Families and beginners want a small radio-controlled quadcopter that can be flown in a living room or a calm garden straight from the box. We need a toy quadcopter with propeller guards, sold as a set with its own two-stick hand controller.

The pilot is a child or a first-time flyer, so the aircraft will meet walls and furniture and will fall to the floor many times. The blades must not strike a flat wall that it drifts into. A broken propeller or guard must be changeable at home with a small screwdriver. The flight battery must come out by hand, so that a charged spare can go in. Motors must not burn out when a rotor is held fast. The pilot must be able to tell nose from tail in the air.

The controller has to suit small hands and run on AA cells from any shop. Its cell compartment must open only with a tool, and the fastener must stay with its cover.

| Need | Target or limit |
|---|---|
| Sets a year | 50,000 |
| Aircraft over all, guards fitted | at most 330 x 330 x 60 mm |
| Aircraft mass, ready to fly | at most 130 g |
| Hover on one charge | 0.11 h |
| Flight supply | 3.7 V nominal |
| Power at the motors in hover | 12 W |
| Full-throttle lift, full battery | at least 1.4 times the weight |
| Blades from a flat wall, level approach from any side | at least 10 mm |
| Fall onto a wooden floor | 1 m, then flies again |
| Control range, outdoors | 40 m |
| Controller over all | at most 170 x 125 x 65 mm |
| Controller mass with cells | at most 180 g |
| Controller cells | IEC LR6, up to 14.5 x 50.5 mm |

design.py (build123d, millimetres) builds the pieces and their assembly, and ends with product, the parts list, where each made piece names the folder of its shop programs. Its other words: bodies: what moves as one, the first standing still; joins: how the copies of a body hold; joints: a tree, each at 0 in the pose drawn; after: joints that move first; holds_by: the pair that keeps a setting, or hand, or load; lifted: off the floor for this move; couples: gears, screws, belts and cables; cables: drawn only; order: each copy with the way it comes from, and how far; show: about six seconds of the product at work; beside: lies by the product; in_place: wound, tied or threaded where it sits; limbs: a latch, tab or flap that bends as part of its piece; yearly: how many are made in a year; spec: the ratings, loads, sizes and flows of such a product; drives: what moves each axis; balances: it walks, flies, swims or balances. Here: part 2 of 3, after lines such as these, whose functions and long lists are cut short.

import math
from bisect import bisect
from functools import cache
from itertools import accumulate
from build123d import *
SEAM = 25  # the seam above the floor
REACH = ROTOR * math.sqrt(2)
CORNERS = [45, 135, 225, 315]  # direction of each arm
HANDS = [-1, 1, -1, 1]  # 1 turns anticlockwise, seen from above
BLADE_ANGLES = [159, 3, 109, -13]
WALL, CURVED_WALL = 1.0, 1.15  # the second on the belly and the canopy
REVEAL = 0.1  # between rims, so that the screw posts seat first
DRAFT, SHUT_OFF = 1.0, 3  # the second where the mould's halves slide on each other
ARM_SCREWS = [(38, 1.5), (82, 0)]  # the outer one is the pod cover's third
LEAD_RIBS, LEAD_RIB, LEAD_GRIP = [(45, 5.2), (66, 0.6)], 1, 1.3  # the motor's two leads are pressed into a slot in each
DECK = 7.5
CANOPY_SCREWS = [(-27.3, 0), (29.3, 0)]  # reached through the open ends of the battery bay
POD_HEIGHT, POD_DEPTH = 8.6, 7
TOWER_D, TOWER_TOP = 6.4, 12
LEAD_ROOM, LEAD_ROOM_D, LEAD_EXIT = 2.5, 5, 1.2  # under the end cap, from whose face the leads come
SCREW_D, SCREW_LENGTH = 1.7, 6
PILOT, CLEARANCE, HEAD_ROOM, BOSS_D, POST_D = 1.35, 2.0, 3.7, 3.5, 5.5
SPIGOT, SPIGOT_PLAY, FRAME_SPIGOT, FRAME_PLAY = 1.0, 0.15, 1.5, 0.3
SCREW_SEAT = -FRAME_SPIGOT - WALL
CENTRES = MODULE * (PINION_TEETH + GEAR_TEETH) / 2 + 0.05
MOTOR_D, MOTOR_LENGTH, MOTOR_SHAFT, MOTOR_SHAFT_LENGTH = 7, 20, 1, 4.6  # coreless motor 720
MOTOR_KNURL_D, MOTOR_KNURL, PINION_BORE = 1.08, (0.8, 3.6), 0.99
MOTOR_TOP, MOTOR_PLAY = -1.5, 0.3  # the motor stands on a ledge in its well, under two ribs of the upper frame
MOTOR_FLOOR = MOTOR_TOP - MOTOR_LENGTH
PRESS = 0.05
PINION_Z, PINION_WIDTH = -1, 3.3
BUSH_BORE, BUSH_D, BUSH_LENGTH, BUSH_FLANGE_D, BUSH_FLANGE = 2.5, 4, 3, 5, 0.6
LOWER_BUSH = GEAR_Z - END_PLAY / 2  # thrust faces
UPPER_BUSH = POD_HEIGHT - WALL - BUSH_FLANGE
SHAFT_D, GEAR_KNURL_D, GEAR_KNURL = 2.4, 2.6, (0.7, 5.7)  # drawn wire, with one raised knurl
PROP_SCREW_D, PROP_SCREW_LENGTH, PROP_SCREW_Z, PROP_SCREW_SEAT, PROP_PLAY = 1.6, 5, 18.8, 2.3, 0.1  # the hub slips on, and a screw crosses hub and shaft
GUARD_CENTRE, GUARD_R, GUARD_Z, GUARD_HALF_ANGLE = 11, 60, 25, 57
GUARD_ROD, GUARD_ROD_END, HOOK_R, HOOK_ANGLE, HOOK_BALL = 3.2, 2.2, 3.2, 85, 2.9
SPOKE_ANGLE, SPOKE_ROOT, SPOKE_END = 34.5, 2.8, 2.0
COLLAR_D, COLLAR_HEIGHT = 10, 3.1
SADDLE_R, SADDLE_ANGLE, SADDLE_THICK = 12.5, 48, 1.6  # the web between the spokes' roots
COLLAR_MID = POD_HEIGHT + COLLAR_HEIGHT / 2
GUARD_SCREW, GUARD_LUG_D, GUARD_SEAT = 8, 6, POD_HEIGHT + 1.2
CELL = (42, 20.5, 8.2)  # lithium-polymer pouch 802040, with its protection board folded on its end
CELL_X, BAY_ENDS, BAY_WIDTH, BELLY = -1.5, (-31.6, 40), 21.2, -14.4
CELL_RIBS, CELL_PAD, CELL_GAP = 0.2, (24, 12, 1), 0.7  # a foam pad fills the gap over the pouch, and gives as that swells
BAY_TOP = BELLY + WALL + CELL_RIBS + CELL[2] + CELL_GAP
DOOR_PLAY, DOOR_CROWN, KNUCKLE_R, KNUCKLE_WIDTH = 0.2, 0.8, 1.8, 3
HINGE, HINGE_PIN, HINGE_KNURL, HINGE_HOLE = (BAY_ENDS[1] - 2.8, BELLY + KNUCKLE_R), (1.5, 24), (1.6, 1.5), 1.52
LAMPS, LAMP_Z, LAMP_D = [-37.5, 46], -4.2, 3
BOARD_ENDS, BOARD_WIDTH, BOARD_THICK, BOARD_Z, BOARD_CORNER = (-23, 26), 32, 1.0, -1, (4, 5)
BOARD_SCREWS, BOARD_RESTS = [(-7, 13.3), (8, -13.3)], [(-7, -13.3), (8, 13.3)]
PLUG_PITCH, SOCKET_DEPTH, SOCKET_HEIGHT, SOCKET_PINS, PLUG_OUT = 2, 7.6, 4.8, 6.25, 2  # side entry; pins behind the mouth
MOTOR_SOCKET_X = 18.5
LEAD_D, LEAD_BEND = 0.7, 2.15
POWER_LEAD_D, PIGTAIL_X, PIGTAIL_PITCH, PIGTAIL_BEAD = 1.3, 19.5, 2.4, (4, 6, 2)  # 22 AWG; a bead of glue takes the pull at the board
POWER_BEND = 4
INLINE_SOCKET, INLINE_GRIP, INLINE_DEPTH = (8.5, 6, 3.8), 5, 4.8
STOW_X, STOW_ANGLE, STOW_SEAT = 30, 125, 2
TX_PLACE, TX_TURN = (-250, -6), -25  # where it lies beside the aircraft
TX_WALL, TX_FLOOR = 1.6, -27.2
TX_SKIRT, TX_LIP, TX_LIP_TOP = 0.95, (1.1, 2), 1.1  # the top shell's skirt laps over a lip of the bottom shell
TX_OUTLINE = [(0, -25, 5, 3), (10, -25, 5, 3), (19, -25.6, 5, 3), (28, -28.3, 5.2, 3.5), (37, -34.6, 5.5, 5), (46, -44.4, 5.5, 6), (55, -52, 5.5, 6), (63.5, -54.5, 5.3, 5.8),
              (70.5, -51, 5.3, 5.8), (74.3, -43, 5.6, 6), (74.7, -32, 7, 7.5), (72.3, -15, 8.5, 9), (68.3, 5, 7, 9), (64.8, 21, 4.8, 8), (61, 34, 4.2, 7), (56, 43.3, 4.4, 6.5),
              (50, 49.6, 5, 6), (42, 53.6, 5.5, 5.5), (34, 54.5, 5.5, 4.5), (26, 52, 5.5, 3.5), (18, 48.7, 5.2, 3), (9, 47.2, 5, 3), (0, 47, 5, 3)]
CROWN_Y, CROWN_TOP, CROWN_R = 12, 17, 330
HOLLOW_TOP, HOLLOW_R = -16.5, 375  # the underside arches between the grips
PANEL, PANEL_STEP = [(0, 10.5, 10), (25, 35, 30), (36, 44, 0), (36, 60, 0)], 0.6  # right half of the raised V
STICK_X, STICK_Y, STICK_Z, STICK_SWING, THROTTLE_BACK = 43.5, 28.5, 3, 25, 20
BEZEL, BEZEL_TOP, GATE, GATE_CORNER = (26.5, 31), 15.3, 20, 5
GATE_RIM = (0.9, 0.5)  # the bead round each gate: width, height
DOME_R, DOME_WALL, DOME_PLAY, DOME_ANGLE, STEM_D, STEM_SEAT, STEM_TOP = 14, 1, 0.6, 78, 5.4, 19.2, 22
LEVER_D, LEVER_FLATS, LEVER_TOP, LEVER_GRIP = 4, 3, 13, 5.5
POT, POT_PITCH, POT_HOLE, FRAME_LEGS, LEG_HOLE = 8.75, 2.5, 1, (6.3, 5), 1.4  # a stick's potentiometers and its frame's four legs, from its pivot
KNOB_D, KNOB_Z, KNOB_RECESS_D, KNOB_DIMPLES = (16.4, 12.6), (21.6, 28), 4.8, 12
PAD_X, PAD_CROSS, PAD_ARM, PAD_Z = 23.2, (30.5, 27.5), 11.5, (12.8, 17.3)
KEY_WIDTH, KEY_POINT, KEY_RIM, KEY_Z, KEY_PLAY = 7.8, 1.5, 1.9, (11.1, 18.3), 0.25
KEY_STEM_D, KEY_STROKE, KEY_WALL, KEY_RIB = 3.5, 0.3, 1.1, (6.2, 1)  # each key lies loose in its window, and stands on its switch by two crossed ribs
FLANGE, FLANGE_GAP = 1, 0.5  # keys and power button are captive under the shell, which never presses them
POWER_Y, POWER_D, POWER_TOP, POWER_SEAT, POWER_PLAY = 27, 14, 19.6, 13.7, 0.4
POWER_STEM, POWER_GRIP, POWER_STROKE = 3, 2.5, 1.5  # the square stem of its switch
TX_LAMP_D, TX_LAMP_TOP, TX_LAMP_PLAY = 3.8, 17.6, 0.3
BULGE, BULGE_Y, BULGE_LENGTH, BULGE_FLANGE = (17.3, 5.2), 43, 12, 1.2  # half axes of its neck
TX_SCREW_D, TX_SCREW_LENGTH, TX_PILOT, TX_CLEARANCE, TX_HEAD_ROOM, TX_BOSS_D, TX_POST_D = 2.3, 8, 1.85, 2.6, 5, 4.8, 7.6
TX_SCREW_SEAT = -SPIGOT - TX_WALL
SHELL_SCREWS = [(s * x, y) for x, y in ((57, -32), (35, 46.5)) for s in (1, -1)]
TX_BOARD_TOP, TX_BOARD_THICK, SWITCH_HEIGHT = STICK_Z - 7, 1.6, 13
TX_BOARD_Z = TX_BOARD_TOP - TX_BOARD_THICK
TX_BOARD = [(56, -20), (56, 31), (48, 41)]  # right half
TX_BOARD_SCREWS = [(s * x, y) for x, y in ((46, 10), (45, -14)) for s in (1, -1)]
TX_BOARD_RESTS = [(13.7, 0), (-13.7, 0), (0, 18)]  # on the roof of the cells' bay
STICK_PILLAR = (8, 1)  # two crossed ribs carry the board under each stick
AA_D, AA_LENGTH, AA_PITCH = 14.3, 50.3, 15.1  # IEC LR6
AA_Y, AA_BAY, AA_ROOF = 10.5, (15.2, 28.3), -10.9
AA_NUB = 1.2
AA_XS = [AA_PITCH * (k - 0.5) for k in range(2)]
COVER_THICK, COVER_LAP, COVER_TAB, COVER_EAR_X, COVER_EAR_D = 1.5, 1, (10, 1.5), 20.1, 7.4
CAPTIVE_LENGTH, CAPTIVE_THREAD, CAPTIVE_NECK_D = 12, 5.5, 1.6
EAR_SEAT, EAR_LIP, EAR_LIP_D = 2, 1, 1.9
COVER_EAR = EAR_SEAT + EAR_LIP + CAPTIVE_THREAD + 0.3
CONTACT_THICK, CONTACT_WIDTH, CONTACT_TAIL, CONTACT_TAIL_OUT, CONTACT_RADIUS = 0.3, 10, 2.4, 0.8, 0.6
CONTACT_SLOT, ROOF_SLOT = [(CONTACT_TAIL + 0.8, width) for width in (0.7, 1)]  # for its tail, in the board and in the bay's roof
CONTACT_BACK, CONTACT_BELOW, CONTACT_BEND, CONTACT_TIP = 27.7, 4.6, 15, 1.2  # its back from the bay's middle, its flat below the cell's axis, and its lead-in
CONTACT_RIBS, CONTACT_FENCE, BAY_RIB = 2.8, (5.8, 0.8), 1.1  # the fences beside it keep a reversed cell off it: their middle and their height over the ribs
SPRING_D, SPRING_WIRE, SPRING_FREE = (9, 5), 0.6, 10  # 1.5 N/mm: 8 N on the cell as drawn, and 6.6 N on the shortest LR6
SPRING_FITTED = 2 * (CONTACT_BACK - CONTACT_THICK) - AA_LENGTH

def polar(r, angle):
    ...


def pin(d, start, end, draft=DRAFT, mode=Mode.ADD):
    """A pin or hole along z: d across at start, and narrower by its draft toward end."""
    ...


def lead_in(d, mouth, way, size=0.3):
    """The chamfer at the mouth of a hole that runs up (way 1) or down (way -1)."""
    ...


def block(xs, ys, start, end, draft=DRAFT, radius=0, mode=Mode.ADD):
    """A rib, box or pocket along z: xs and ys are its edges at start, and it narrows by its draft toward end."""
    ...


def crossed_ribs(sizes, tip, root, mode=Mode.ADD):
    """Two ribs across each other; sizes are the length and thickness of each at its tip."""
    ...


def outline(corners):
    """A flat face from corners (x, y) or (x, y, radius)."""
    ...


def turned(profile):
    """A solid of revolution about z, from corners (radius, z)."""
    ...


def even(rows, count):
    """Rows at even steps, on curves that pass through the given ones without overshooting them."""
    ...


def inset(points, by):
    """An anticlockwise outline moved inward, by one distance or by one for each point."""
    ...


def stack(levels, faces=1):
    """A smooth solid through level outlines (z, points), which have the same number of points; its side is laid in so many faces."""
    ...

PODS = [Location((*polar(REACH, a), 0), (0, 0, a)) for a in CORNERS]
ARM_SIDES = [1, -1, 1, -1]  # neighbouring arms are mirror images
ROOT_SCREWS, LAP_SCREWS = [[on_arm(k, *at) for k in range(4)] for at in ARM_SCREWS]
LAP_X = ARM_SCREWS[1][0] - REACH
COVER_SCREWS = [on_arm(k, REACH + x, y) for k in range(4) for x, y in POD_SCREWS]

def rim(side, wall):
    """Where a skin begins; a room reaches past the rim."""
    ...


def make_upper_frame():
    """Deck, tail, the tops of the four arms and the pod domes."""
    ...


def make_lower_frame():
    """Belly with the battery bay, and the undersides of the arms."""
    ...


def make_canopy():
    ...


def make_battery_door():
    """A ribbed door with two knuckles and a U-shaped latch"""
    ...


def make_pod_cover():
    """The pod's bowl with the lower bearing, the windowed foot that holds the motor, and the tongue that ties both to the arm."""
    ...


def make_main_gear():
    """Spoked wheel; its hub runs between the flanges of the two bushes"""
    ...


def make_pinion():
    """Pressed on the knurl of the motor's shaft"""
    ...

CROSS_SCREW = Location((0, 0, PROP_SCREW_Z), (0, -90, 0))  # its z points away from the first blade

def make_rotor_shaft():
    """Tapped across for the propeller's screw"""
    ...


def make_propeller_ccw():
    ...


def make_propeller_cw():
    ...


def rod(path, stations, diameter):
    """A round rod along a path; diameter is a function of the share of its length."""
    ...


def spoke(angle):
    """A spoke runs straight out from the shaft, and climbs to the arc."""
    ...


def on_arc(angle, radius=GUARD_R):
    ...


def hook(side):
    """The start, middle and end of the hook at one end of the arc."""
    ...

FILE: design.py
def make_guard():
    top = POD_HEIGHT + COLLAR_HEIGHT
    with BuildPart() as guard:
        arc = Edge.make_three_point_arc(*[on_arc(k * GUARD_HALF_ANGLE) for k in (-1, 0, 1)])
        add(rod(arc, [k / 12 for k in range(13)], lambda at: GUARD_ROD_END + (GUARD_ROD - GUARD_ROD_END) * 4 * at * (1 - at)))
        for side in (1, -1):
            path = Edge.make_three_point_arc(*hook(side))
            add(Solid.sweep(Face(Wire.make_circle(GUARD_ROD_END / 2, Plane(path @ 0, (0, 0, 1), path % 0))), path))
            with Locations(Location(path @ 1, (0, 0, side * (GUARD_HALF_ANGLE + HOOK_ANGLE + 90)))):
                Sphere(HOOK_BALL / 2)
        for k in (-1, 0, 1):
            add(spoke(k * SPOKE_ANGLE))
        fan = [(0, 0), (*polar(SADDLE_R, -SADDLE_ANGLE), 1.5), (*polar(SADDLE_R + 1, -SADDLE_ANGLE / 3), 8), (*polar(SADDLE_R + 1, SADDLE_ANGLE / 3), 8), (*polar(SADDLE_R, SADDLE_ANGLE), 1.5)]
        extrude(Plane.XY.offset(COLLAR_MID - SADDLE_THICK / 2 - 0.2) * outline(fan), SADDLE_THICK, dir=(0, 0, 1))
        for x, d in ((0, COLLAR_D), (GUARD_SCREW, GUARD_LUG_D)):
            with Locations((x, 0)):
                add(turned([(0, POD_HEIGHT), (d / 2, POD_HEIGHT, 0.3), (d / 2, top, 0.5), (0, top)]))
        pin(TOWER_D + 0.15, POD_HEIGHT, top, DRAFT, Mode.SUBTRACT)
        lead_in(TOWER_D + 0.15, POD_HEIGHT, 1)
        with Locations((GUARD_SCREW, 0)):
            pin(HEAD_ROOM, GUARD_SEAT, top, -DRAFT, Mode.SUBTRACT)
            pin(CLEARANCE, POD_HEIGHT, top, 0, Mode.SUBTRACT)
    return guard.part


# ---------------------------------------------------------------- transmitter
STICKS = [(-STICK_X, STICK_Y), (STICK_X, STICK_Y)]
MODULES = [Location(STICKS[0], 90), Location(STICKS[1])]  # each has one potentiometer toward the pilot, and one toward the middle
POT_PINS = [[(-POT, d) for d in (-POT_PITCH, 0, POT_PITCH)], [(d, -POT) for d in (-POT_PITCH, 0, POT_PITCH)]]
LEG_PINS = [(a * FRAME_LEGS[0], b * FRAME_LEGS[1]) for a in (-1, 1) for b in (-1, 1)]
STICK_HOLES = [(POT_PINS[0] + POT_PINS[1], POT_HOLE), (LEG_PINS, LEG_HOLE)]
PADS = [(-PAD_X, 0), (PAD_X, 0)]
SWITCH_TOP = TX_BOARD_TOP + SWITCH_HEIGHT
KEY_CEILING = KEY_Z[1] - 1.3
KEY_ENDS = [size / 2 - KEY_RIM for size in PAD_CROSS]
KEY_STEMS = [end - KEY_WIDTH / 2 for end in KEY_ENDS]
BULGE_PLACE = Location((0, BULGE_Y, 0), (-90, 0, 0))


def both_sides(half):
    """Both sides of an outline that is symmetric about y."""
    return half + [(-x, *rest) for x, *rest in half[::-1] if x]


def ball(radius, z):
    return Solid.make_sphere(radius, Plane((0, CROWN_Y, z), (1, 0, 0), (0, 1, 0)))


@cache
def shell_skin(side, wall=0):
    """The top (side 1) or bottom (side -1) shell as a solid: its side rounds in as it nears the crown."""
    corners = both_sides(TX_OUTLINE)
    edge = [Vector(c[:2]) for c in corners]
    spans = [(p - Vector(0, CROWN_Y)).length ** 2 / 2 for p in inset(edge, 6)]
    heights = [(CROWN_TOP - s / CROWN_R if side > 0 else s / HOLLOW_R - HOLLOW_TOP) - wall for s in spans]
    reaches = [c[2 if side > 0 else 3] - 0.4 * wall for c in corners]
    base, far = side * rim(side, wall / 2), CROWN_TOP + 2 if side > 0 else 1 - TX_FLOOR
    rounding = lambda z, h, reach: wall + 0.03 * min(z, h) + 1.4 * reach * math.tanh(0.85 * (max(z, 0) / h) ** 2.4)
    levels = [base + (far - base) * k / 13 for k in range(14)]
    with BuildPart(mode=Mode.PRIVATE) as skin:
        add(stack([(side * z, inset(edge, [rounding(z, h, r) for h, r in zip(heights, reaches)])) for z in levels], 4))
        if side > 0:
            with BuildPart(mode=Mode.PRIVATE) as over:
                block((-90, 90), (-70, 70), -2, 30, 0)
                add(ball(CROWN_R - wall, CROWN_TOP - CROWN_R), mode=Mode.SUBTRACT)
                if not wall:
                    panel = Solid.extrude(Plane.XY.offset(5) * outline(both_sides(PANEL)), (0, 0, 20))
                    add(panel & ball(CROWN_R + PANEL_STEP, CROWN_TOP - CROWN_R), mode=Mode.SUBTRACT)
            add(over.part, mode=Mode.SUBTRACT)
        else:
            add(ball(HOLLOW_R + wall, HOLLOW_TOP - HOLLOW_R), mode=Mode.SUBTRACT)
    return skin.part


def shell_plan(*levels):
    """A solid on the shells' outline, through levels (z, how far it lies inside)."""
    edge = [Vector(c[:2]) for c in both_sides(TX_OUTLINE)]
    return stack([(z, inset(edge, by)) for z, by in levels], 4)


def cross(more=0):
    """The outline of a key pad's frame."""
    (a, b), w = [v / 2 + more for v in PAD_CROSS], PAD_ARM / 2 + more
    quarter = [(a, w, 2.6 + more), (w, w, 0.6), (w, b, 2.6 + more)]
    return outline([(sx * x, sy * y, r) for sx, sy in ((1, 1), (-1, 1), (-1, -1), (1, -1)) for x, y, r in quarter[:: sx * sy]])


def key_block(k, more, start, end):
    """Key k of a pad, along +x with its point to the middle: wider by more at start, and narrower by its draft toward end."""
    def section(z, more):
        w, point, far = KEY_WIDTH / 2 + more, KEY_POINT - more * math.sqrt(2), KEY_ENDS[k % 2] + more
        return outline([(point, 0, 0.6), (point + w, -w, 0.8), (far, -w, 1), (far, w, 1), (point + w, w, 0.8)]).outer_wire().moved(Pos(0, 0, z))
    return Solid.make_loft([section(start, more), section(end, more - abs(end - start) * math.tan(math.radians(DRAFT)))], ruled=True)


def bulge_skin(wall=0):
    """The antenna cover as a solid; z points away from the pilot."""
    rows = [(0, 1), (3.5, 0.985), (6, 0.93), (8.2, 0.79), (10, 0.6), (11.3, 0.39), (BULGE_LENGTH, 0.17)]
    ellipse = lambda a, b: [Vector(a * c, b * s) for c, s in (polar(1, 22.5 * k) for k in range(16))]
    levels = even([(z, 0, 0, 12 * f) for z, f in rows], 10)
    return stack([(z * (1 - wall / BULGE_LENGTH / 2) - wall / 2, ellipse((BULGE[0] - 1.3 * wall) * f / 12, (BULGE[1] - wall) * f / 12)) for z, _, _, f in levels])


def bulge_notch():
    """The seat of the antenna cover's neck, half in each shell."""
    add(bulge_skin(-0.03).moved(BULGE_PLACE), mode=Mode.SUBTRACT)


def ceiling(x, y):
    """The height of the top shell's inner face."""
    return CROWN_TOP - (x**2 + (y - CROWN_Y) ** 2) / (2 * CROWN_R) - TX_WALL


def make_top_shell():
    with BuildPart() as room:
        add(shell_skin(1, TX_WALL))
        add(shell_plan((-0.5, TX_SKIRT - 0.04), (TX_LIP_TOP + 0.2, TX_SKIRT + 0.04)))
        with Locations(*SHELL_SCREWS):
            pin(TX_BOSS_D, -2, CROWN_TOP, -DRAFT / 2, Mode.SUBTRACT)
        with Locations(*[(x, y, PAD_Z[0]) for x, y in PADS]):
            add(Solid.extrude(cross(-0.1), (0, 0, 6)), mode=Mode.SUBTRACT)
        with Locations((0, POWER_Y)):
            pin(POWER_D + 3.8, POWER_SEAT, CROWN_TOP, -DRAFT, Mode.SUBTRACT)
        for side in (1, -1):  # ribs behind the antenna cover's flange
            block((side * (BULGE[0] - 0.5), side * (BULGE[0] + 0.7)), (BULGE_Y - 3, BULGE_Y - 0.3), -2, CROWN_TOP, -DRAFT / 2, mode=Mode.SUBTRACT)
    with BuildPart() as shell:
        add(shell_skin(1))
        with Locations(*STICKS):
            add(turned([(0, 7), (BEZEL[1] / 2, 7), (BEZEL[0] / 2, BEZEL_TOP, 0.8), (0, BEZEL_TOP)]))
            bead = GATE / 2 + GATE_RIM[0] + 0.3
            block((-bead, bead), (-bead, bead), BEZEL_TOP - 0.8, BEZEL_TOP + GATE_RIM[1], 10, GATE_CORNER + GATE_RIM[0] + 0.3)
        with Locations(*[(x, y, PAD_Z[1]) for x, y in PADS]):
            add(Solid.extrude(cross(), (0, 0, -3.6)))
        add(room.part, mode=Mode.SUBTRACT)
        with Locations(*[Location((x, y, STICK_Z), (0, 0, 180 * (x > 0))) for x, y in STICKS]):
            Sphere(DOME_R + DOME_PLAY, mode=Mode.SUBTRACT)
        with Locations(*STICKS):
            block((-GATE / 2, GATE / 2), (-GATE / 2, GATE / 2), 9, BEZEL_TOP + 1, -DRAFT, GATE_CORNER, Mode.SUBTRACT)
        with Locations(*PADS):
            add([key_block(k, KEY_PLAY + 0.03, PAD_Z[0], PAD_Z[1] + 0.5).rotate(Axis.Z, 90 * k) for k in range(4)], mode=Mode.SUBTRACT)
        with Locations((0, POWER_Y)):
            pin(POWER_D + 2 * POWER_PLAY + 0.1, POWER_SEAT, POWER_TOP, mode=Mode.SUBTRACT)
            lead_in(POWER_D + 2 * POWER_PLAY + 0.1, POWER_SEAT, 1)
        pin(TX_LAMP_D + 2 * TX_LAMP_PLAY, CROWN_TOP - 3, CROWN_TOP + 1, 0, Mode.SUBTRACT)
        lead_in(TX_LAMP_D + 2 * TX_LAMP_PLAY, ceiling(0, 0) - 0.1, 1, 0.5)
        bulge_notch()
        with Locations(*SHELL_SCREWS):
            add(turned([(0, -SPIGOT), (TX_BOSS_D / 2 - 0.3, -SPIGOT), (TX_BOSS_D / 2, 0.3 - SPIGOT), (TX_BOSS_D / 2, 0), (0, 0)]))
        for x, y in SHELL_SCREWS:  # cored up to the wall
            with Locations((x, y)):
                pin(TX_PILOT + 0.05, -SPIGOT, ceiling(x, y) - 0.2, 0.6, Mode.SUBTRACT)
    return shell.part


def cell_bay(more_x, more_y, start, end, draft=DRAFT, radius=0, mode=Mode.ADD):
    """The outline of the bay for two AA cells, wider by more_x and more_y."""
    x, y = AA_BAY[0] + more_x, AA_BAY[1] + more_y
    block((-x, x), (AA_Y - y, AA_Y + y), start, end, draft, radius, mode)


COVER_SEAT = TX_FLOOR + COVER_THICK
COVER_SLIDE = COVER_TAB[1] + 0.2
COVER_EDGE = -AA_BAY[0] - COVER_LAP
EAR_X = (COVER_EAR_X - COVER_EAR_D / 2 - 0.2, COVER_EAR_X + COVER_EAR_D / 2 + COVER_SLIDE)
EAR_Y = (AA_Y - COVER_EAR_D / 2 - 0.2, AA_Y + COVER_EAR_D / 2 + 0.2)
TAB_Y = (AA_Y - COVER_TAB[0] / 2 - 0.3, AA_Y + COVER_TAB[0] / 2 + 0.3)
AA_Z = COVER_SEAT + AA_D / 2
CONTACTS = [Location((x, AA_Y + end * CONTACT_BACK, TX_BOARD_Z), (0, 0, 90 + 90 * end)) for x in AA_XS for end in (-1, 1)]
CONTACT_SHOULDER, CONTACT_AXIS = AA_ROOF - TX_BOARD_Z, AA_Z - TX_BOARD_Z  # the bay's roof and the cell's axis, from the board
SPRUNG = [2 * k + 1 - k % 2 for k in range(2)]  # the contacts at the cells' flat ends
MINUS_ENDS = [CONTACTS[n] * Location((0, CONTACT_THICK, CONTACT_AXIS), (-90, 0, 0)) for n in SPRUNG]
COVER_PILOT_END = TX_FLOOR + EAR_SEAT + CAPTIVE_LENGTH + 0.8


def tab_window(mode):
    """Over the ledge that holds the cover's tab."""
    block((COVER_EDGE - COVER_SLIDE - 0.2, COVER_EDGE + 0.1), TAB_Y, COVER_SEAT - 0.1, AA_ROOF + 2, -DRAFT / 2, mode=mode)


def make_bottom_shell():
    """Grips and the bay for the cells"""
    with BuildPart() as room:
        add(shell_skin(-1, TX_WALL))
        add(shell_plan((0, TX_WALL + 0.1), (3, TX_WALL + 0.1)))
        add(shell_plan((TX_FLOOR, TX_LIP[1] + 0.3), (2, TX_LIP[1])), mode=Mode.INTERSECT)
        cell_bay(10.4, 0.6, TX_FLOOR + TX_WALL, -13, -3, 2.4)
        cell_bay(TX_WALL + 0.1, TX_WALL + 0.2, TX_FLOOR, AA_ROOF + TX_WALL, mode=Mode.SUBTRACT)
        block((COVER_EDGE - 1.4, -COVER_EDGE + COVER_SLIDE + 1.4), (AA_Y - AA_BAY[1] - 1.7, AA_Y + AA_BAY[1] + 1.7), TX_FLOOR, COVER_SEAT + TX_WALL, mode=Mode.SUBTRACT)
        block((EAR_X[0] - 1, EAR_X[1] + 3), (EAR_Y[0] - 1.4, EAR_Y[1] + 1.4), TX_FLOOR, TX_FLOOR + COVER_EAR + TX_WALL, mode=Mode.SUBTRACT)
        with Locations((COVER_EAR_X, AA_Y)):
            pin(TX_BOSS_D, COVER_PILOT_END + 1.3, TX_FLOOR, -DRAFT / 2, Mode.SUBTRACT)
        with Locations(*SHELL_SCREWS):
            pin(TX_POST_D, -REVEAL, TX_FLOOR, -DRAFT, Mode.SUBTRACT)
        with Locations(*TX_BOARD_SCREWS):
            pin(TX_BOSS_D - 0.4, TX_BOARD_Z, TX_FLOOR, -DRAFT / 2, Mode.SUBTRACT)
        with Locations(*TX_BOARD_RESTS):
            pin(2, TX_BOARD_Z, AA_ROOF, -DRAFT, Mode.SUBTRACT)
        with Locations(*STICKS):
            crossed_ribs(STICK_PILLAR, TX_BOARD_Z, TX_FLOOR, Mode.SUBTRACT)
    with BuildPart() as shell:
        add(shell_skin(-1))
        add(shell_plan((-0.5, TX_LIP[0]), (TX_LIP_TOP, TX_LIP[0])))
        cell_bay(12, TX_WALL + 0.6, TX_FLOOR, -13, -3, 4)
        add(room.part, mode=Mode.SUBTRACT)
        with BuildPart(mode=Mode.SUBTRACT):
            cell_bay(0, 0, TX_FLOOR, AA_ROOF)
            block((-0.5, 0.5), (AA_Y - 20, AA_Y + 20), AA_Z + 2.2, AA_ROOF, -DRAFT, mode=Mode.SUBTRACT)  # a rib between the cells
            with Locations(*CONTACTS):
                foot, (fence, high) = CONTACT_AXIS - CONTACT_BELOW + 0.2, CONTACT_FENCE
                for x in (-CONTACT_RIBS, CONTACT_RIBS):
                    block((x - BAY_RIB / 2, x + BAY_RIB / 2), (-1, -0.1), foot, CONTACT_SHOULDER, -DRAFT / 2, mode=Mode.SUBTRACT)
                for x in (-fence, fence):
                    block((x - BAY_RIB / 2, x + BAY_RIB / 2), (-1, high), foot, CONTACT_SHOULDER, -DRAFT / 2, mode=Mode.SUBTRACT)
            block((COVER_EDGE, -COVER_EDGE + COVER_SLIDE), (AA_Y - AA_BAY[1] - COVER_LAP, AA_Y + AA_BAY[1] + COVER_LAP), TX_FLOOR, COVER_SEAT, 0, 1)
            block(EAR_X, EAR_Y, TX_FLOOR, TX_FLOOR + COVER_EAR, DRAFT / 2, 1)
            block((COVER_EDGE, COVER_EDGE + 2), TAB_Y, TX_FLOOR, COVER_SEAT + 1.7, 0)
            tab_window(Mode.ADD)
            with Locations(*[place * Pos(0, CONTACT_THICK / 2 + 0.1) for place in CONTACTS]):
                block(*[(-size / 2, size / 2) for size in ROOF_SLOT], CONTACT_SHOULDER - 0.1, -1, 0)
        bulge_notch()
        block((-BULGE[0] - 0.5, BULGE[0] + 0.5), (BULGE_Y, BULGE_Y + BULGE_LENGTH), -REVEAL, 2, 0, mode=Mode.SUBTRACT)
        with Locations(*SHELL_SCREWS):
            pin(TX_HEAD_ROOM, TX_SCREW_SEAT, TX_FLOOR - 1, -DRAFT, Mode.SUBTRACT)
            pin(TX_CLEARANCE, TX_SCREW_SEAT, 0, 0, Mode.SUBTRACT)
            pin(TX_BOSS_D + SPIGOT_PLAY + 0.1, -SPIGOT, 0, 0, Mode.SUBTRACT)
        with Locations(*TX_BOARD_SCREWS):
            pin(TX_PILOT + 0.05, TX_BOARD_Z, TX_BOARD_Z - 11.5, 0.6, Mode.SUBTRACT)
        with Locations((COVER_EAR_X, AA_Y)):
            pin(TX_PILOT, TX_FLOOR, COVER_PILOT_END, 0, Mode.SUBTRACT)
    return shell.part


def make_cell_cover():
    """Held by a tab at one end and a captive screw at the other"""
    edge = COVER_EDGE + DOOR_PLAY
    with BuildPart() as cover:
        cell_bay(COVER_LAP - DOOR_PLAY, COVER_LAP - DOOR_PLAY, TX_FLOOR, COVER_SEAT, 0, 1)
        block((edge - COVER_TAB[1], edge + 2.5), (AA_Y - COVER_TAB[0] / 2, AA_Y + COVER_TAB[0] / 2), COVER_SEAT, COVER_SEAT + 1.4, 0)
        block((-edge - 1, COVER_EAR_X), (AA_Y - COVER_EAR_D / 2 + 0.5, AA_Y + COVER_EAR_D / 2 - 0.5), TX_FLOOR, COVER_SEAT, 0)
        with Locations((COVER_EAR_X, AA_Y)):
            pin(COVER_EAR_D, TX_FLOOR, TX_FLOOR + EAR_SEAT + EAR_LIP + 0.2)
            pin(TX_BOSS_D + 0.2, TX_FLOOR + EAR_SEAT, TX_FLOOR + COVER_EAR, DRAFT / 2)
            pin(TX_HEAD_ROOM, TX_FLOOR, TX_FLOOR + EAR_SEAT, mode=Mode.SUBTRACT)
            pin(EAR_LIP_D, TX_FLOOR, TX_FLOOR + COVER_EAR, 0, Mode.SUBTRACT)
            pin(TX_CLEARANCE + 0.1, TX_FLOOR + COVER_EAR, TX_FLOOR + EAR_SEAT + EAR_LIP, DRAFT / 2, Mode.SUBTRACT)
    return cover.part


CONTACT_TOP = TX_BOARD_THICK + CONTACT_TAIL_OUT
CONTACT_FLAT = CONTACT_TOP - CONTACT_AXIS + CONTACT_BELOW  # from the tail's end to the bend


def make_cell_contact():
    """A plate whose tail goes through the bay's roof and the board; its free end leans back, and leads the cell in"""
    with BuildPart() as contact:
        with BuildSketch(Plane.YZ):
            with BuildLine():
                flat = Line((CONTACT_THICK / 2, CONTACT_TOP), (CONTACT_THICK / 2, CONTACT_TOP - CONTACT_FLAT))
                bend = JernArc(flat @ 1, flat % 1, CONTACT_RADIUS + CONTACT_THICK / 2, -CONTACT_BEND)
                Line(bend @ 1, bend @ 1 + (bend % 1) * CONTACT_TIP)
            trace(line_width=CONTACT_THICK)
        extrude(amount=CONTACT_WIDTH / 2, both=True)
        for side in (1, -1):
            block((side * CONTACT_TAIL / 2, side * CONTACT_WIDTH), (-1, 1), CONTACT_SHOULDER, CONTACT_TOP + 1, 0, mode=Mode.SUBTRACT)
    return contact.part


def key_cap(k):
    """Its window guides it, its flange lies under the pad's frame, and its ribs stand on the switch."""
    (low, top), stem = KEY_Z, KEY_STEMS[k]
    with BuildPart() as key:
        add(key_block(k, 0, low, top))
        fillet(key.edges().group_by(Axis.Z)[-1], 0.4)
        block((stem - 1.5, KEY_ENDS[k] + FLANGE), (-KEY_WIDTH / 2 - FLANGE, KEY_WIDTH / 2 + FLANGE), low, PAD_Z[0] - FLANGE_GAP, radius=1)
        add(key_block(k, -KEY_WALL, low, KEY_CEILING), mode=Mode.SUBTRACT)
        with Locations((stem, 0)):
            crossed_ribs(KEY_RIB, SWITCH_TOP, KEY_CEILING)
    return key.part


def make_long_key():
    return key_cap(0)


def make_short_key():
    return key_cap(1)


def make_power_button():
    r, flange = POWER_D / 2, POWER_SEAT - FLANGE_GAP
    with BuildPart() as button:
        with BuildSketch(Plane.XZ):
            with BuildLine():
                Polyline((0, POWER_TOP), (0, SWITCH_TOP - POWER_GRIP), (3, SWITCH_TOP - POWER_GRIP), (3.1, POWER_TOP - 1.5), (r - 1.4, POWER_TOP - 2.2), (r - 1.2, flange - 1),
                         (r + 1.2, flange - 1), (r + 1.2, flange), (r, flange), (r - 0.1, POWER_TOP - 1.3))
                TangentArc((0, POWER_TOP), (r - 0.1, POWER_TOP - 1.3), tangent=(1, 0))
            make_face()
        revolve(axis=Axis.Z)
        fillet([e for e in button.edges().filter_by(GeomType.CIRCLE) if e.is_closed and abs(e.radius - r + 0.1) < 0.01], 0.6)
        seat = (PRESS - POWER_STEM) / 2, (POWER_STEM - PRESS) / 2
        block(seat, seat, SWITCH_TOP - POWER_GRIP, SWITCH_TOP, 0, mode=Mode.SUBTRACT)
        pin(POWER_STEM - 0.2, SWITCH_TOP, POWER_TOP - 1.3, mode=Mode.SUBTRACT)
    return button.part


def make_antenna_cover():
    with BuildPart() as cover:
        add(bulge_skin())
        with BuildSketch():
            Ellipse(BULGE[0] + 1.7, BULGE[1] + 1.4)
        extrude(amount=BULGE_FLANGE)
        add(bulge_skin(1.2), mode=Mode.SUBTRACT)
    return cover.part


def lever_end(less, start, end, mode=Mode.ADD):
    """The stick module's lever, round with two flats."""
    with BuildSketch(Plane.XY.offset(start), mode=Mode.PRIVATE) as section:
        Circle((LEVER_D - less) / 2)
        Rectangle(LEVER_D, LEVER_FLATS - less, mode=Mode.INTERSECT)
    extrude(section.sketch, end - start, mode=mode)


def make_stick_dome():
    """It closes the gate, and carries the knob. Its origin is the stick's pivot."""
    inner, hub, foot = DOME_R - DOME_WALL, LEVER_D / 2 + 1.1, LEVER_TOP - LEVER_GRIP
    level = DOME_R * math.cos(math.radians(DOME_ANGLE))
    on = lambda radius, r: (r, math.sqrt(radius**2 - r**2))
    outer_rim, inner_rim = on(DOME_R, level)[::-1], on(inner, level)[::-1]
    with BuildPart() as dome:
        with BuildSketch(Plane.XZ):
            with BuildLine():
                Polyline(on(inner, hub + 0.1), (hub, foot), (0, foot), (0, STEM_TOP), (STEM_D / 2 - 0.3, STEM_TOP), (STEM_D / 2, STEM_TOP - 0.3), (STEM_D / 2, STEM_SEAT), on(DOME_R, STEM_D / 2 + 0.1))
                ThreePointArc(on(DOME_R, STEM_D / 2 + 0.1), on(DOME_R, 9), outer_rim)
                Line(outer_rim, inner_rim)
                ThreePointArc(inner_rim, on(inner, 9), on(inner, hub + 0.1))
            make_face()
        revolve(axis=Axis.Z)
        lever_end(PRESS, foot, LEVER_TOP, Mode.SUBTRACT)
        lead_in(LEVER_FLATS, foot, 1, 0.6)
        pin(PILOT, STEM_TOP, LEVER_TOP + 1.2, 0, Mode.SUBTRACT)
    return dome.part


KNOB_SEAT = STEM_TOP + 1.2


def make_stick_knob():
    """It slips over the dome's stem, and its screw clamps it there."""
    (big, small), (low, top), bore = [d / 2 for d in KNOB_D], KNOB_Z, (STEM_D + SPIGOT_PLAY) / 2
    with BuildPart() as knob:
        add(turned([(CLEARANCE / 2, STEM_TOP), (bore, STEM_TOP), (bore, STEM_SEAT + 0.3), (bore + 0.25, STEM_SEAT), (STEM_D / 2 + 1.1, STEM_SEAT),
                    (STEM_D / 2 + 1.25, top - 1.6), (small - 0.8, top - 1.6), (big - 1.1, low), (big, low), (small, top, 0.9),
                    (KNOB_RECESS_D / 2 + 0.1, top, 0.3), (KNOB_RECESS_D / 2 - 0.2, KNOB_SEAT), (CLEARANCE / 2, KNOB_SEAT)]))
        with PolarLocations(small - 1.9, KNOB_DIMPLES):
            pin(1.2, top, top - 0.5, 15, Mode.SUBTRACT)
    return knob.part


# ---------------------------------------------------------------- circuit boards
BOARD_HALF = [(BOARD_ENDS[0], BOARD_WIDTH / 2, 1.5), (BOARD_ENDS[1] - BOARD_CORNER[0], BOARD_WIDTH / 2, 0), (BOARD_ENDS[1], BOARD_WIDTH / 2 - BOARD_CORNER[1], 0)]


def make_flight_board():
    with BuildPart() as board:
        extrude(outline(BOARD_HALF + [(x, -y, r) for x, y, r in BOARD_HALF[::-1]]), BOARD_THICK, dir=(0, 0, 1))
        with Locations(*BOARD_SCREWS):
            pin(CLEARANCE, 0, BOARD_THICK, 0, Mode.SUBTRACT)
    return board.part


def make_transmitter_board():
    with BuildPart() as board:
        extrude(outline(both_sides(TX_BOARD)), TX_BOARD_THICK, dir=(0, 0, 1))
        with Locations(*TX_BOARD_SCREWS):
            pin(TX_CLEARANCE, 0, TX_BOARD_THICK, 0, Mode.SUBTRACT)
        with BuildSketch():
            with Locations(*[tuple((c * Pos(0, CONTACT_THICK / 2)).position)[:2] for c in CONTACTS]):
                SlotOverall(*CONTACT_SLOT)
            for spots, d in STICK_HOLES:
                with Locations(*[module * Pos(*spot) for module in MODULES for spot in spots]):
                    Circle(d / 2)
        extrude(amount=TX_BOARD_THICK, mode=Mode.SUBTRACT)
    return board.part

# ---------------------------------------------------------------- bought parts
def pan_screw(d, length, head_d, head, point):
    with BuildPart() as screw:
        add(turned([(0, -length), (point[0] / 2, -length), (d / 2, point[1] - length), (d / 2, 0), (head_d / 2, 0), (head_d / 2, 0.55 * head), (0.34 * head_d, head), (0, head)]))
        with PolarLocations(0, 2, 0, 180):
            block((-0.27 * head_d, 0.27 * head_d), (-0.07 * head_d, 0.07 * head_d), head, 0.4 * head, 0, mode=Mode.SUBTRACT)
    return screw.part


def make_screw():
    return pan_screw(SCREW_D, SCREW_LENGTH, 3.2, 1.41, (0.3, 1.36))


def make_transmitter_screw():
    return pan_screw(TX_SCREW_D, TX_SCREW_LENGTH, 4.4, 1.91, (0.5, 1.84))


def make_cover_screw():
    """A tapping screw that is necked between its head and its thread."""
    with BuildPart() as screw:
        add(pan_screw(TX_SCREW_D, CAPTIVE_LENGTH, 4.4, 1.91, (1.5, 0.6)))
        neck = CAPTIVE_THREAD - CAPTIVE_LENGTH
        add(turned([(CAPTIVE_NECK_D / 2, 0), (CAPTIVE_NECK_D / 2, neck), (TX_SCREW_D, neck), (TX_SCREW_D, 0)]), mode=Mode.SUBTRACT)
    return screw.part


def make_propeller_screw():
    return pan_screw(PROP_SCREW_D, PROP_SCREW_LENGTH, 3.2, 1.3, (1.2, 0.19))


def make_hinge_pin():
    """The knurl at its outer end bites into the bay's wall."""
    (r, length), (crest, knurl) = [(d / 2, long) for d, long in (HINGE_PIN, HINGE_KNURL)]
    with BuildPart() as dowel:
        add(turned([(0, 0), (crest, 0), (crest, knurl - 0.1), (r, knurl), (r, length - 0.15), (r - 0.15, length), (0, length)]))
    return dowel.part


def make_bush():
    """Its thrust face lies on z = 0."""
    with BuildPart() as bush:
        add(turned([(BUSH_BORE / 2, 0), (BUSH_FLANGE_D / 2, 0), (BUSH_FLANGE_D / 2, BUSH_FLANGE), (BUSH_D / 2, BUSH_FLANGE), (BUSH_D / 2, BUSH_LENGTH - 0.2),
                    (BUSH_D / 2 - 0.2, BUSH_LENGTH), (BUSH_BORE / 2, BUSH_LENGTH)]))
    return bush.part


def make_motor():
    """Can, magnet and end cap; the front face lies on z = 0."""
    with BuildPart() as motor:
        add(turned([(0, -MOTOR_LENGTH), (MOTOR_D / 2, -MOTOR_LENGTH), (MOTOR_D / 2, 0, 0.3), (MOTOR_SHAFT / 2 + 0.02, 0), (MOTOR_SHAFT / 2 + 0.02, -1.9), (3.1, -1.9), (3.1, -16.6),
                    (MOTOR_SHAFT / 2 + 0.02, -16.6), (MOTOR_SHAFT / 2 + 0.02, -18.5), (0, -18.5)]))
    return motor.part


def make_armature():
    with BuildPart() as armature:
        pin(MOTOR_SHAFT, -18.4, MOTOR_SHAFT_LENGTH, 0)
        pin(5.9, -16.5, -2, 0)
        pin(MOTOR_KNURL_D, *MOTOR_KNURL, 0)
    return armature.part


def plug_body(ways, start, end, mode):
    half = (PLUG_PITCH * ways + 0.8 + PRESS * (mode == Mode.ADD)) / 2
    block((start, end), (-half, half), 0.5, SOCKET_HEIGHT - 0.6, 0, mode=mode)
    block((start, end), (-0.6, 0.6), 1, SOCKET_HEIGHT - 0.25, 0, mode=mode)  # the key


def make_socket(ways=2):
    """Its mouth lies on x = 0."""
    half = (PLUG_PITCH * ways + 1.9) / 2
    with BuildPart() as socket:
        block((-SOCKET_DEPTH, 0), (-half, half), 0, SOCKET_HEIGHT, 0)
        plug_body(ways, -4.8, 0, Mode.SUBTRACT)
    return socket.part


def make_plug(ways=2):
    half = (PLUG_PITCH * ways + 1.8) / 2
    with BuildPart() as plug:
        plug_body(ways, -4.8, PLUG_OUT - 0.6, Mode.ADD)
        block((PLUG_OUT - 0.8, PLUG_OUT), (-half, half), 0.2, SOCKET_HEIGHT - 0.2, 0)
    return plug.part


INLINE_MOUTH = (INLINE_SOCKET[0] - INLINE_GRIP) / 2  # the pair's middle is its origin


def inline_tongue(mode):
    half = (INLINE_SOCKET[1] - 1.2 + PRESS * (mode == Mode.ADD)) / 2
    block((INLINE_MOUTH - INLINE_DEPTH, INLINE_MOUTH), (-half, half), 0.6, INLINE_SOCKET[2] - 0.9, 0, mode=mode)
    block((INLINE_MOUTH - INLINE_DEPTH, INLINE_MOUTH), (-0.6, 0.6), 1, INLINE_SOCKET[2] - 0.5, 0, mode=mode)  # the key


def make_battery_socket():
    length, width, height = INLINE_SOCKET
    with BuildPart() as socket:
        block((INLINE_MOUTH - length, INLINE_MOUTH), (-width / 2, width / 2), 0, height, 0)
        inline_tongue(Mode.SUBTRACT)
    return socket.part


def make_battery_plug():
    _, width, height = INLINE_SOCKET
    with BuildPart() as plug:
        block((INLINE_MOUTH, INLINE_MOUTH + INLINE_GRIP), (-width / 2, width / 2), 0, height, 0)
        inline_tongue(Mode.ADD)
    return plug.part


def make_glue_bead():
    """It holds the pigtail's two leads where they leave the board."""
    length, width, height = PIGTAIL_BEAD
    with BuildPart() as bead:
        block((-length / 2, length / 2), (-width / 2, width / 2), 0, height, 10, 1.5)
        with Locations(*[Location((POWER_BEND, side * PIGTAIL_PITCH / 2, 0), (90, 0, 0)) for side in (1, -1)]):
            Torus(POWER_BEND, POWER_LEAD_D / 2 + 0.05, mode=Mode.SUBTRACT)
    return bead.part


def make_cell_pad():
    with BuildPart() as pad:
        Box(*CELL_PAD, align=(Align.CENTER, Align.CENTER, Align.MAX))
    return pad.part


def make_cell_spring():
    """The cone that its coils fill, as fitted."""
    big, small = [d / 2 for d in SPRING_D]
    with BuildPart() as spring:
        add(turned([(big - SPRING_WIRE, 0), (big, 0), (small, SPRING_FITTED), (small - SPRING_WIRE, SPRING_FITTED)]))
    return spring.part


def make_flight_cell():
    with BuildPart() as cell:
        Box(*CELL)
        fillet(cell.edges().filter_by(Axis.X), 1.5)
    return cell.part


def make_lamp():
    with BuildPart() as lamp:
        add(turned([(0, 0), (1.9, 0), (1.9, 1), (LAMP_D / 2, 1), (LAMP_D / 2, 5.16, 1.45), (0, 5.16)]))
        with Locations((1.27, 0, -2), (-1.27, 0, -2)):
            Box(0.5, 0.5, 4)
    return lamp.part


def make_aa_cell():
    shoulder = AA_LENGTH - AA_NUB
    with BuildPart() as cell:
        add(turned([(0, 0), (AA_D / 2 - 0.4, 0), (AA_D / 2, 0.5), (AA_D / 2, shoulder - 0.5), (AA_D / 2 - 0.4, shoulder), (2.55, shoulder), (2.55, AA_LENGTH), (0, AA_LENGTH)]))
    return cell.part


def make_stick_module():
    """Frame and two potentiometers, with their legs; its origin is the pivot, and its window ends the swing."""
    foot, mouth = TX_BOARD_TOP - STICK_Z, LEVER_D / 2 / math.cos(math.radians(STICK_SWING))
    with BuildPart() as module:
        block((-7.5, 7.5), (-7.5, 7.5), foot, 3.5, 0, 1)
        block((-10.5, -7), (-4.5, 4.5), foot, 3, 0)
        block((-4.5, 4.5), (-10.5, -7), foot, 3, 0)
        for spots, hole in STICK_HOLES:
            with Locations(*spots):
                pin(hole - 0.2, foot, foot - TX_BOARD_THICK - 1, 0)
        Sphere(5.04, mode=Mode.SUBTRACT)
        block((-mouth, mouth), (-mouth, mouth), 0, 4, -STICK_SWING, mode=Mode.SUBTRACT)
    return module.part


def make_stick_yoke():
    """The gimbal ring between the module's frame and its lever."""
    with BuildPart() as yoke:
        Sphere(5)
        Box(12, 12, 3, mode=Mode.INTERSECT)
        Sphere(4.04, mode=Mode.SUBTRACT)
    return yoke.part


def make_stick_lever():
    with BuildPart() as lever:
        Sphere(4)
        pin(LEVER_D, 0, LEVER_TOP - LEVER_GRIP - 0.5, 0)
        lever_end(0, 5, LEVER_TOP)
    return lever.part


def make_key_switch():
    with BuildPart() as switch:
        block((-3, 3), (-3, 3), 0, 3.6, 0)
        pin(KEY_STEM_D + 0.1, 1.5 - KEY_STROKE, 3.6, 0, Mode.SUBTRACT)
    return switch.part


def make_key_switch_stem():
    with BuildPart() as stem:
        pin(KEY_STEM_D, 1.5, SWITCH_HEIGHT, 0)
    return stem.part


def make_power_switch():
    with BuildPart() as switch:
        block((-4, 4), (-4, 4), 0, 8, 0)
        block(*[(-POWER_STEM / 2 - 0.05, POWER_STEM / 2 + 0.05)] * 2, 3 - POWER_STROKE, 8, 0, mode=Mode.SUBTRACT)
    return switch.part


def make_power_switch_stem():
    with BuildPart() as stem:
        block(*[(-POWER_STEM / 2, POWER_STEM / 2)] * 2, 3, SWITCH_HEIGHT, 0)
    return stem.part


def make_pilot_lamp():
    """A lamp on a spacer, which lifts it from the board to the shell."""
    r, top = TX_LAMP_D / 2, TX_LAMP_TOP - TX_BOARD_TOP
    with BuildPart() as lamp:
        add(turned([(0, 0), (r + 0.4, 0), (r + 0.4, top - 5), (r, top - 5), (r, top, r - 0.1), (0, top)]))
    return lamp.part


# ---------------------------------------------------------------- where the pieces stand
CRAFT = Pos(0, 0, SEAM)
TX = Location((*TX_PLACE, -TX_FLOOR), (0, 0, TX_TURN))
FLIP = Rot(180, 0, 0)
ROTORS = [CRAFT * pod for pod in PODS]
MOTORS = [rotor * Pos(-CENTRES, 0, MOTOR_TOP) for rotor in ROTORS]
HUBS = [Location(rotor.position, (0, 0, angle)) for rotor, angle in zip(ROTORS, BLADE_ANGLES)]
CW, CCW = [[k for k in range(4) if HANDS[k] == hand] for hand in (-1, 1)]
BOARD_TOP = BOARD_Z + BOARD_THICK
MOTOR_SOCKETS = [Location((math.copysign(MOTOR_SOCKET_X, x), math.copysign(BOARD_WIDTH / 2, y), BOARD_TOP), (0, 0, math.copysign(90, y)))
                 for x, y in (polar(1, a) for a in CORNERS)]
LAMP_SOCKET = Location((BOARD_ENDS[0], 0, BOARD_TOP), (0, 0, 180))
STOWED = Location((STOW_X, 0, BELLY + WALL + STOW_SEAT), (0, 0, STOW_ANGLE))
CELL_Z = BELLY + WALL + CELL_RIBS + CELL[2] / 2
PIVOTS = [TX * Pos(x, y, STICK_Z) for x, y in STICKS]
LEVERS = [PIVOTS[0] * Rot(THROTTLE_BACK, 0, 0), PIVOTS[1]]  # the throttle is pulled back to idle
KEYS = [Location((x, y, 0), (0, 0, 90 * k)) for x, y in PADS for k in range(4)]
KEY_PLACES = [tuple((key * Pos(KEY_STEMS[k % 2], 0)).position)[:2] for k, key in enumerate(KEYS)]

if __name__ == "__main__":
    screw, tx_screw, bush, lamp, socket, plug = make_screw(), make_transmitter_screw(), make_bush(), make_lamp(), make_socket(), make_plug()
    motor, armature, pinion, gear, shaft = make_motor(), make_armature(), make_pinion(), make_main_gear(), make_rotor_shaft()
    cover, guard, propeller_cw, propeller_ccw, propeller_screw = make_pod_cover(), make_guard(), make_propeller_cw(), make_propeller_ccw(), make_propeller_screw()
    contact, cell_spring, aa_cell = make_cell_contact(), make_cell_spring(), make_aa_cell()
    long_key, short_key, key_switch, key_stem = make_long_key(), make_short_key(), make_key_switch(), make_key_switch_stem()
    module, yoke, lever, dome, knob = make_stick_module(), make_stick_yoke(), make_stick_lever(), make_stick_dome(), make_stick_knob()
    assembly = Compound(children=[
        CRAFT * make_lower_frame(),  # Lower frame-1
        CRAFT * make_upper_frame(),  # Upper frame-1
        CRAFT * make_canopy(),  # Canopy-1
        CRAFT * make_battery_door(),  # Battery door-1
        CRAFT * Location((HINGE[0], HINGE_PIN[1] / 2, HINGE[1]), (90, 0, 0)) * make_hinge_pin(),  # Hinge pin-1
        CRAFT * Pos(CELL_X, 0, CELL_Z) * make_flight_cell(),  # Flight battery-1
        CRAFT * Pos(CELL_X, 0, BAY_TOP) * make_cell_pad(),  # Cell pad-1
        CRAFT * Pos(0, 0, BOARD_Z) * make_flight_board(),  # Flight board-1
        *[CRAFT * place * socket for place in MOTOR_SOCKETS],  # Motor socket
        *[CRAFT * place * plug for place in MOTOR_SOCKETS],  # Motor plug
        CRAFT * Pos(PIGTAIL_X, 0, BOARD_TOP) * make_glue_bead(),  # Glue bead-1
        CRAFT * STOWED * make_battery_socket(),  # Battery socket-1
        CRAFT * STOWED * make_battery_plug(),  # Battery plug-1
        CRAFT * LAMP_SOCKET * make_socket(4),  # Lamp socket-1
        CRAFT * LAMP_SOCKET * make_plug(4),  # Lamp plug-1
        CRAFT * Location((LAMPS[0], 0, LAMP_Z), (180, 0, 90)) * lamp,  # Nose lamp-1
        CRAFT * Pos(LAMPS[1], 0, LAMP_Z) * FLIP * lamp,  # Tail lamp-1
        *[rotor * cover for rotor in ROTORS],  # Pod cover
        *[MOTORS[k] * motor for k in CW],  # Motor A
        *[MOTORS[k] * armature for k in CW],  # Motor A rotor
        *[MOTORS[k] * motor for k in CCW],  # Motor B
        *[MOTORS[k] * armature for k in CCW],  # Motor B rotor
        *[rotor * Pos(-CENTRES, 0, PINION_Z) * pinion for rotor in ROTORS],  # Pinion
        *[rotor * gear for rotor in ROTORS],  # Main gear
        *[hub * shaft for hub in HUBS],  # Rotor shaft
        *[rotor * Pos(0, 0, UPPER_BUSH) * bush for rotor in ROTORS],  # Bush
        *[rotor * Pos(0, 0, LOWER_BUSH) * FLIP * bush for rotor in ROTORS],  # Bush
        *[HUBS[k] * propeller_cw for k in CW],  # Propeller CW
        *[HUBS[k] * propeller_ccw for k in CCW],  # Propeller CCW
        *[hub * CROSS_SCREW * Pos(0, 0, PROP_SCREW_SEAT) * propeller_screw for hub in HUBS],  # Propeller screw, thread lock
        *[rotor * guard for rotor in ROTORS],  # Guard
        *[CRAFT * Pos(x, y, SCREW_SEAT) * FLIP * screw for x, y in ROOT_SCREWS + LAP_SCREWS + COVER_SCREWS],  # Screw
        *[rotor * Pos(GUARD_SCREW, 0, GUARD_SEAT) * screw for rotor in ROTORS],  # Screw
        *[CRAFT * Pos(x, y, DECK - WALL) * FLIP * screw for x, y in CANOPY_SCREWS],  # Screw
        *[CRAFT * Pos(x, y, BOARD_TOP) * screw for x, y in BOARD_SCREWS],  # Screw
        *[place * Pos(0, 0, KNOB_SEAT) * screw for place in LEVERS],  # Screw
        TX * make_bottom_shell(),  # Transmitter bottom shell-1
        TX * make_top_shell(),  # Transmitter top shell-1
        TX * make_cell_cover(),  # Cell cover-1
        TX * Pos(0, 0, TX_BOARD_Z) * make_transmitter_board(),  # Transmitter board-1
        *[TX * place * contact for place in CONTACTS],  # Cell contact
        *[TX * end * cell_spring for end in MINUS_ENDS],  # Cell spring
        *[TX * end * Pos(0, 0, SPRING_FITTED) * aa_cell for end in MINUS_ENDS],  # AA cell
        *[TX * key * long_key for key in KEYS[::2]],  # Long key
        *[TX * key * short_key for key in KEYS[1::2]],  # Short key
        *[TX * Pos(x, y, TX_BOARD_TOP) * key_stem for x, y in KEY_PLACES],  # Key switch stem
        *[TX * Pos(x, y, TX_BOARD_TOP) * key_switch for x, y in KEY_PLACES],  # Key switch
        TX * Pos(0, POWER_Y) * make_power_button(),  # Power button-1
        TX * Pos(0, POWER_Y, TX_BOARD_TOP) * make_power_switch(),  # Power switch-1
        TX * Pos(0, POWER_Y, TX_BOARD_TOP) * make_power_switch_stem(),  # Power switch stem-1
        TX * Pos(0, 0, TX_BOARD_TOP) * make_pilot_lamp(),  # Pilot lamp-1
        TX * BULGE_PLACE * make_antenna_cover(),  # Antenna cover-1
        TX * MODULES[0] * Pos(0, 0, STICK_Z) * module,  # Throttle module-1
        LEVERS[0] * yoke,  # Throttle yoke-1
        LEVERS[0] * lever,  # Throttle lever-1
        TX * MODULES[1] * Pos(0, 0, STICK_Z) * module,  # Steering module-1
        LEVERS[1] * yoke,  # Steering yoke-1
        LEVERS[1] * lever,  # Steering lever-1
        *[place * dome for place in LEVERS],  # Stick dome
        *[place * knob for place in LEVERS],  # Stick knob
        *[TX * Pos(x, y, TX_SCREW_SEAT) * FLIP * tx_screw for x, y in SHELL_SCREWS],  # Transmitter screw
        *[TX * Pos(x, y, TX_BOARD_TOP) * tx_screw for x, y in TX_BOARD_SCREWS],  # Transmitter screw
        TX * Pos(COVER_EAR_X, AA_Y, TX_FLOOR + EAR_SEAT) * FLIP * make_cover_screw(),  # Cover screw-1
    ])


# ---------------------------------------------------------------- the product
def at(place, *point):
    return list((place * Pos(*point)).position)


def way(place, *direction):
    return [round(b - a, 6) for a, b in zip(at(place, 0, 0, 0), at(place, *direction))]


def copies(piece, first, last):
    return [f"{piece}-{n}" for n in range(first, last + 1)]


def handed(k, cw, ccw):
    return f"{cw if HANDS[k] < 0 else ccw}-{k // 2 + 1}"


def moulded(folder, material, finish):
    return {"folder": folder, "material": material, "finish": finish}


def lead(d, colour, place, points):
    """A wire on the frame, through (point, direction) in the coordinates of place."""
    return {"d": d, "finish": f"{colour} plastic", "through": [["frame", at(place, *p), way(place, *w)] for p, w in points]}


def motor_lead(k, pole):
    """From the end cap's face up the foot's duct, beside the tongue's post, through the arm's two slots, to the plug."""
    side, v, start = ARM_SIDES[k], pole * LEAD_D / 2, -CENTRES - LEAD_EXIT
    slots = [((along - REACH, beside + pole * (LEAD_GRIP - LEAD_D) / 2, -0.5), (-1, 0, 0)) for along, beside in LEAD_RIBS[::-1]]
    points = [((start, v, MOTOR_FLOOR), (0, 0, -1)), ((start - LEAD_BEND, v, MOTOR_FLOOR - LEAD_BEND), (-1, 0, 0)), ((start - 2 * LEAD_BEND, v, MOTOR_FLOOR), (0, 0, 1)),
              ((-17, v, -5), (-0.1, 0, 1)), ((-22.8, v - 1.8, 1.3 + v), (-1, -0.5, 0.3)), ((LAP_X, -3.25, 1.65 + v), (-1, 0, 0)), *slots, ((ARM_SCREWS[0][0] - REACH, 5.8 + v, 1.2), (-1, -0.1, 0.2))]
    cable = lead(LEAD_D, [["black", "white"], ["blue", "red"]][HANDS[k] > 0][pole > 0], ROTORS[k], [((x, side * y, z), (a, side * b, c)) for (x, y, z), (a, b, c) in points])
    plug_place = CRAFT * MOTOR_SOCKETS[k]
    cable["through"].append(["frame", at(plug_place, PLUG_OUT, side * pole * PLUG_PITCH / 2, SOCKET_HEIGHT / 2), way(plug_place, -1, 0, 0)])
    return cable


def lamp_leads(side):
    """The tail lamp's leads run under the board between its pins, and pass the rear socket's pins outside the bay's wall, on the +y side."""
    start, leg, colour = BOARD_ENDS[0] - PLUG_OUT, LAMP_Z + 4, "red" if side > 0 else "black"
    nose = [((start, side, 2.4), (-1, 0, 0)), ((LAMPS[0] + 2.6, side * 1.27, 2.4), (-1, 0, 0)), ((LAMPS[0], side * 1.27, leg), (0, 0, -1))]
    tail = [((start, side * 3, 2.4), (-1, 0, 0)), ((start - 2.6, side * 4.5, 0.1), (0, side * 0.5, -1)), ((start, side * 6, -2.3), (1, 0, 0)), ((-14, side * 6, -2.3), (1, 0, 0)),
            ((8, 8.6 + side * 0.4, -2.3), (1, 0.3, 0)), ((MOTOR_SOCKET_X, 13.2 + side * 0.4, -2.5), (1, 0, 0)),
            ((BOARD_ENDS[1], 11.4 + side * 0.4, -2.3), (1, -0.2, 0)), ((38, 9.2 + side * 0.4, 2), (1, -0.3, 0.3)), ((LAMPS[1] + side * 1.27, 3.2, 3), (0, -1, 0)), ((LAMPS[1] + side * 1.27, 0, leg), (0, 0, -1))]
    return [lead(0.6, colour, CRAFT, nose), lead(0.6, colour, CRAFT, tail)]


def power_leads(side):
    """The pigtail loops through the tail to the stowed socket, and the cell's lead arches from the plug. Rows: middle of the pair, direction, and the red lead from there."""
    socket_end, plug_end = [(at(STOWED, x, 0, INLINE_SOCKET[2] / 2), way(STOWED, 1, 0, 0), way(STOWED, 0, PLUG_PITCH / 2, 0))
                            for x in (INLINE_MOUTH - INLINE_SOCKET[0], INLINE_MOUTH + INLINE_GRIP)]
    apart = (0, PIGTAIL_PITCH / 2, 0)
    pigtail = [((PIGTAIL_X, 0, BOARD_TOP), (0, 0, 1), apart), ((PIGTAIL_X + POWER_BEND, 0, BOARD_TOP + POWER_BEND), (1, 0, 0), apart), ((32.5, 2, 1.8), (1, 0, 0), (0, 0.1, 0.8)),
               ((38.7, -3.7, 1.8), (0.1, -1, -0.1), (-0.5, -0.1, 0.6)), ((38.1, -8.5, -4.7), (0, 0, -1), (-0.7, -0.4, 0)), socket_end]
    cell = [plug_end, ((23.3, 8.6, -5.9), (-0.2, 0, 0.9), (-0.7, -0.4, 0)), ((23.4, 5.3, -1.8), (0.2, -1, 0.2), (-0.7, -0.4, 0)),
            ((24.7, 0.8, -4.5), (0.1, -0.3, -0.9), (-0.9, -0.4, 0)), ((CELL_X + CELL[0] / 2, -1.5, CELL_Z), (-1, 0, 0), (0, 1, 0))]
    return [lead(POWER_LEAD_D, "red" if side > 0 else "black", CRAFT, [(Vector(p) + Vector(off) * side, w) for p, w, off in rows]) for rows in (pigtail, cell)]


UP, DOWN = [0, 0, 1], [0, 0, -1]
GLOSS, SATIN, MATT, RED = "#141416 plastic", "#2a2a2e plastic", "#232326 plastic", "#d81e3c plastic"
MOTOR_A, MOTOR_B = [f"coreless brushed DC motor 720, 7 x 20 mm, 3.7 V 1.5 A, 1.6 mN m peak, 60,000 rpm, 0.75 ohm, knurled shaft, {hand}" for hand in ("anticlockwise", "clockwise")]
THROTTLE = "two-axis potentiometer joystick module 10k, friction on throttle, centring spring on yaw"
STEERING = "two-axis potentiometer joystick module 10k, self-centring"
SHAFT_THREADS = [{"male": False, "d": PROP_SCREW_D, "pitch": 0.35, "from": at(CROSS_SCREW, 0, 0, SHAFT_D / 2), "to": at(CROSS_SCREW, 0, 0, -SHAFT_D / 2)}]
MOTOR_CANS, MOTOR_ROTORS = [[handed(k, f"Motor A{part}", f"Motor B{part}") for k in range(4)] for part in ("", " rotor")]
PROPELLERS = [handed(k, "Propeller CW", "Propeller CCW") for k in range(4)]
STICK_UNITS = [[f"{stick} {part}-1" for part in ("module", "yoke", "lever")] for stick in ("Throttle", "Steering")]
STICK_PARTS = [["Throttle lever-1", "Stick dome-1", "Stick knob-1", "Screw-25"], ["Steering lever-1", "Stick dome-2", "Stick knob-2", "Screw-26"]]
KEY_SWITCH, POWER_SWITCH = "tactile switch 6 x 6 x 13 mm, 50 mA", "latching push switch 8 x 8 x 13 mm, 0.3 A"
# Each button: its switch, the switch's stem, its cap, its place and its stroke
BUTTONS = {"power": ("Power switch-1", "Power switch stem-1", "Power button-1", (0, POWER_Y), POWER_STROKE),
           **{f"key {k + 1}": (f"Key switch-{k + 1}", f"Key switch stem-{k + 1}", f"{'Short' if k % 2 else 'Long'} key-{k // 2 + 1}", place, KEY_STROKE) for k, place in enumerate(KEY_PLACES)}}
ON_TX_BOARD = [*(button[0] for button in BUTTONS.values()), "Pilot lamp-1"]
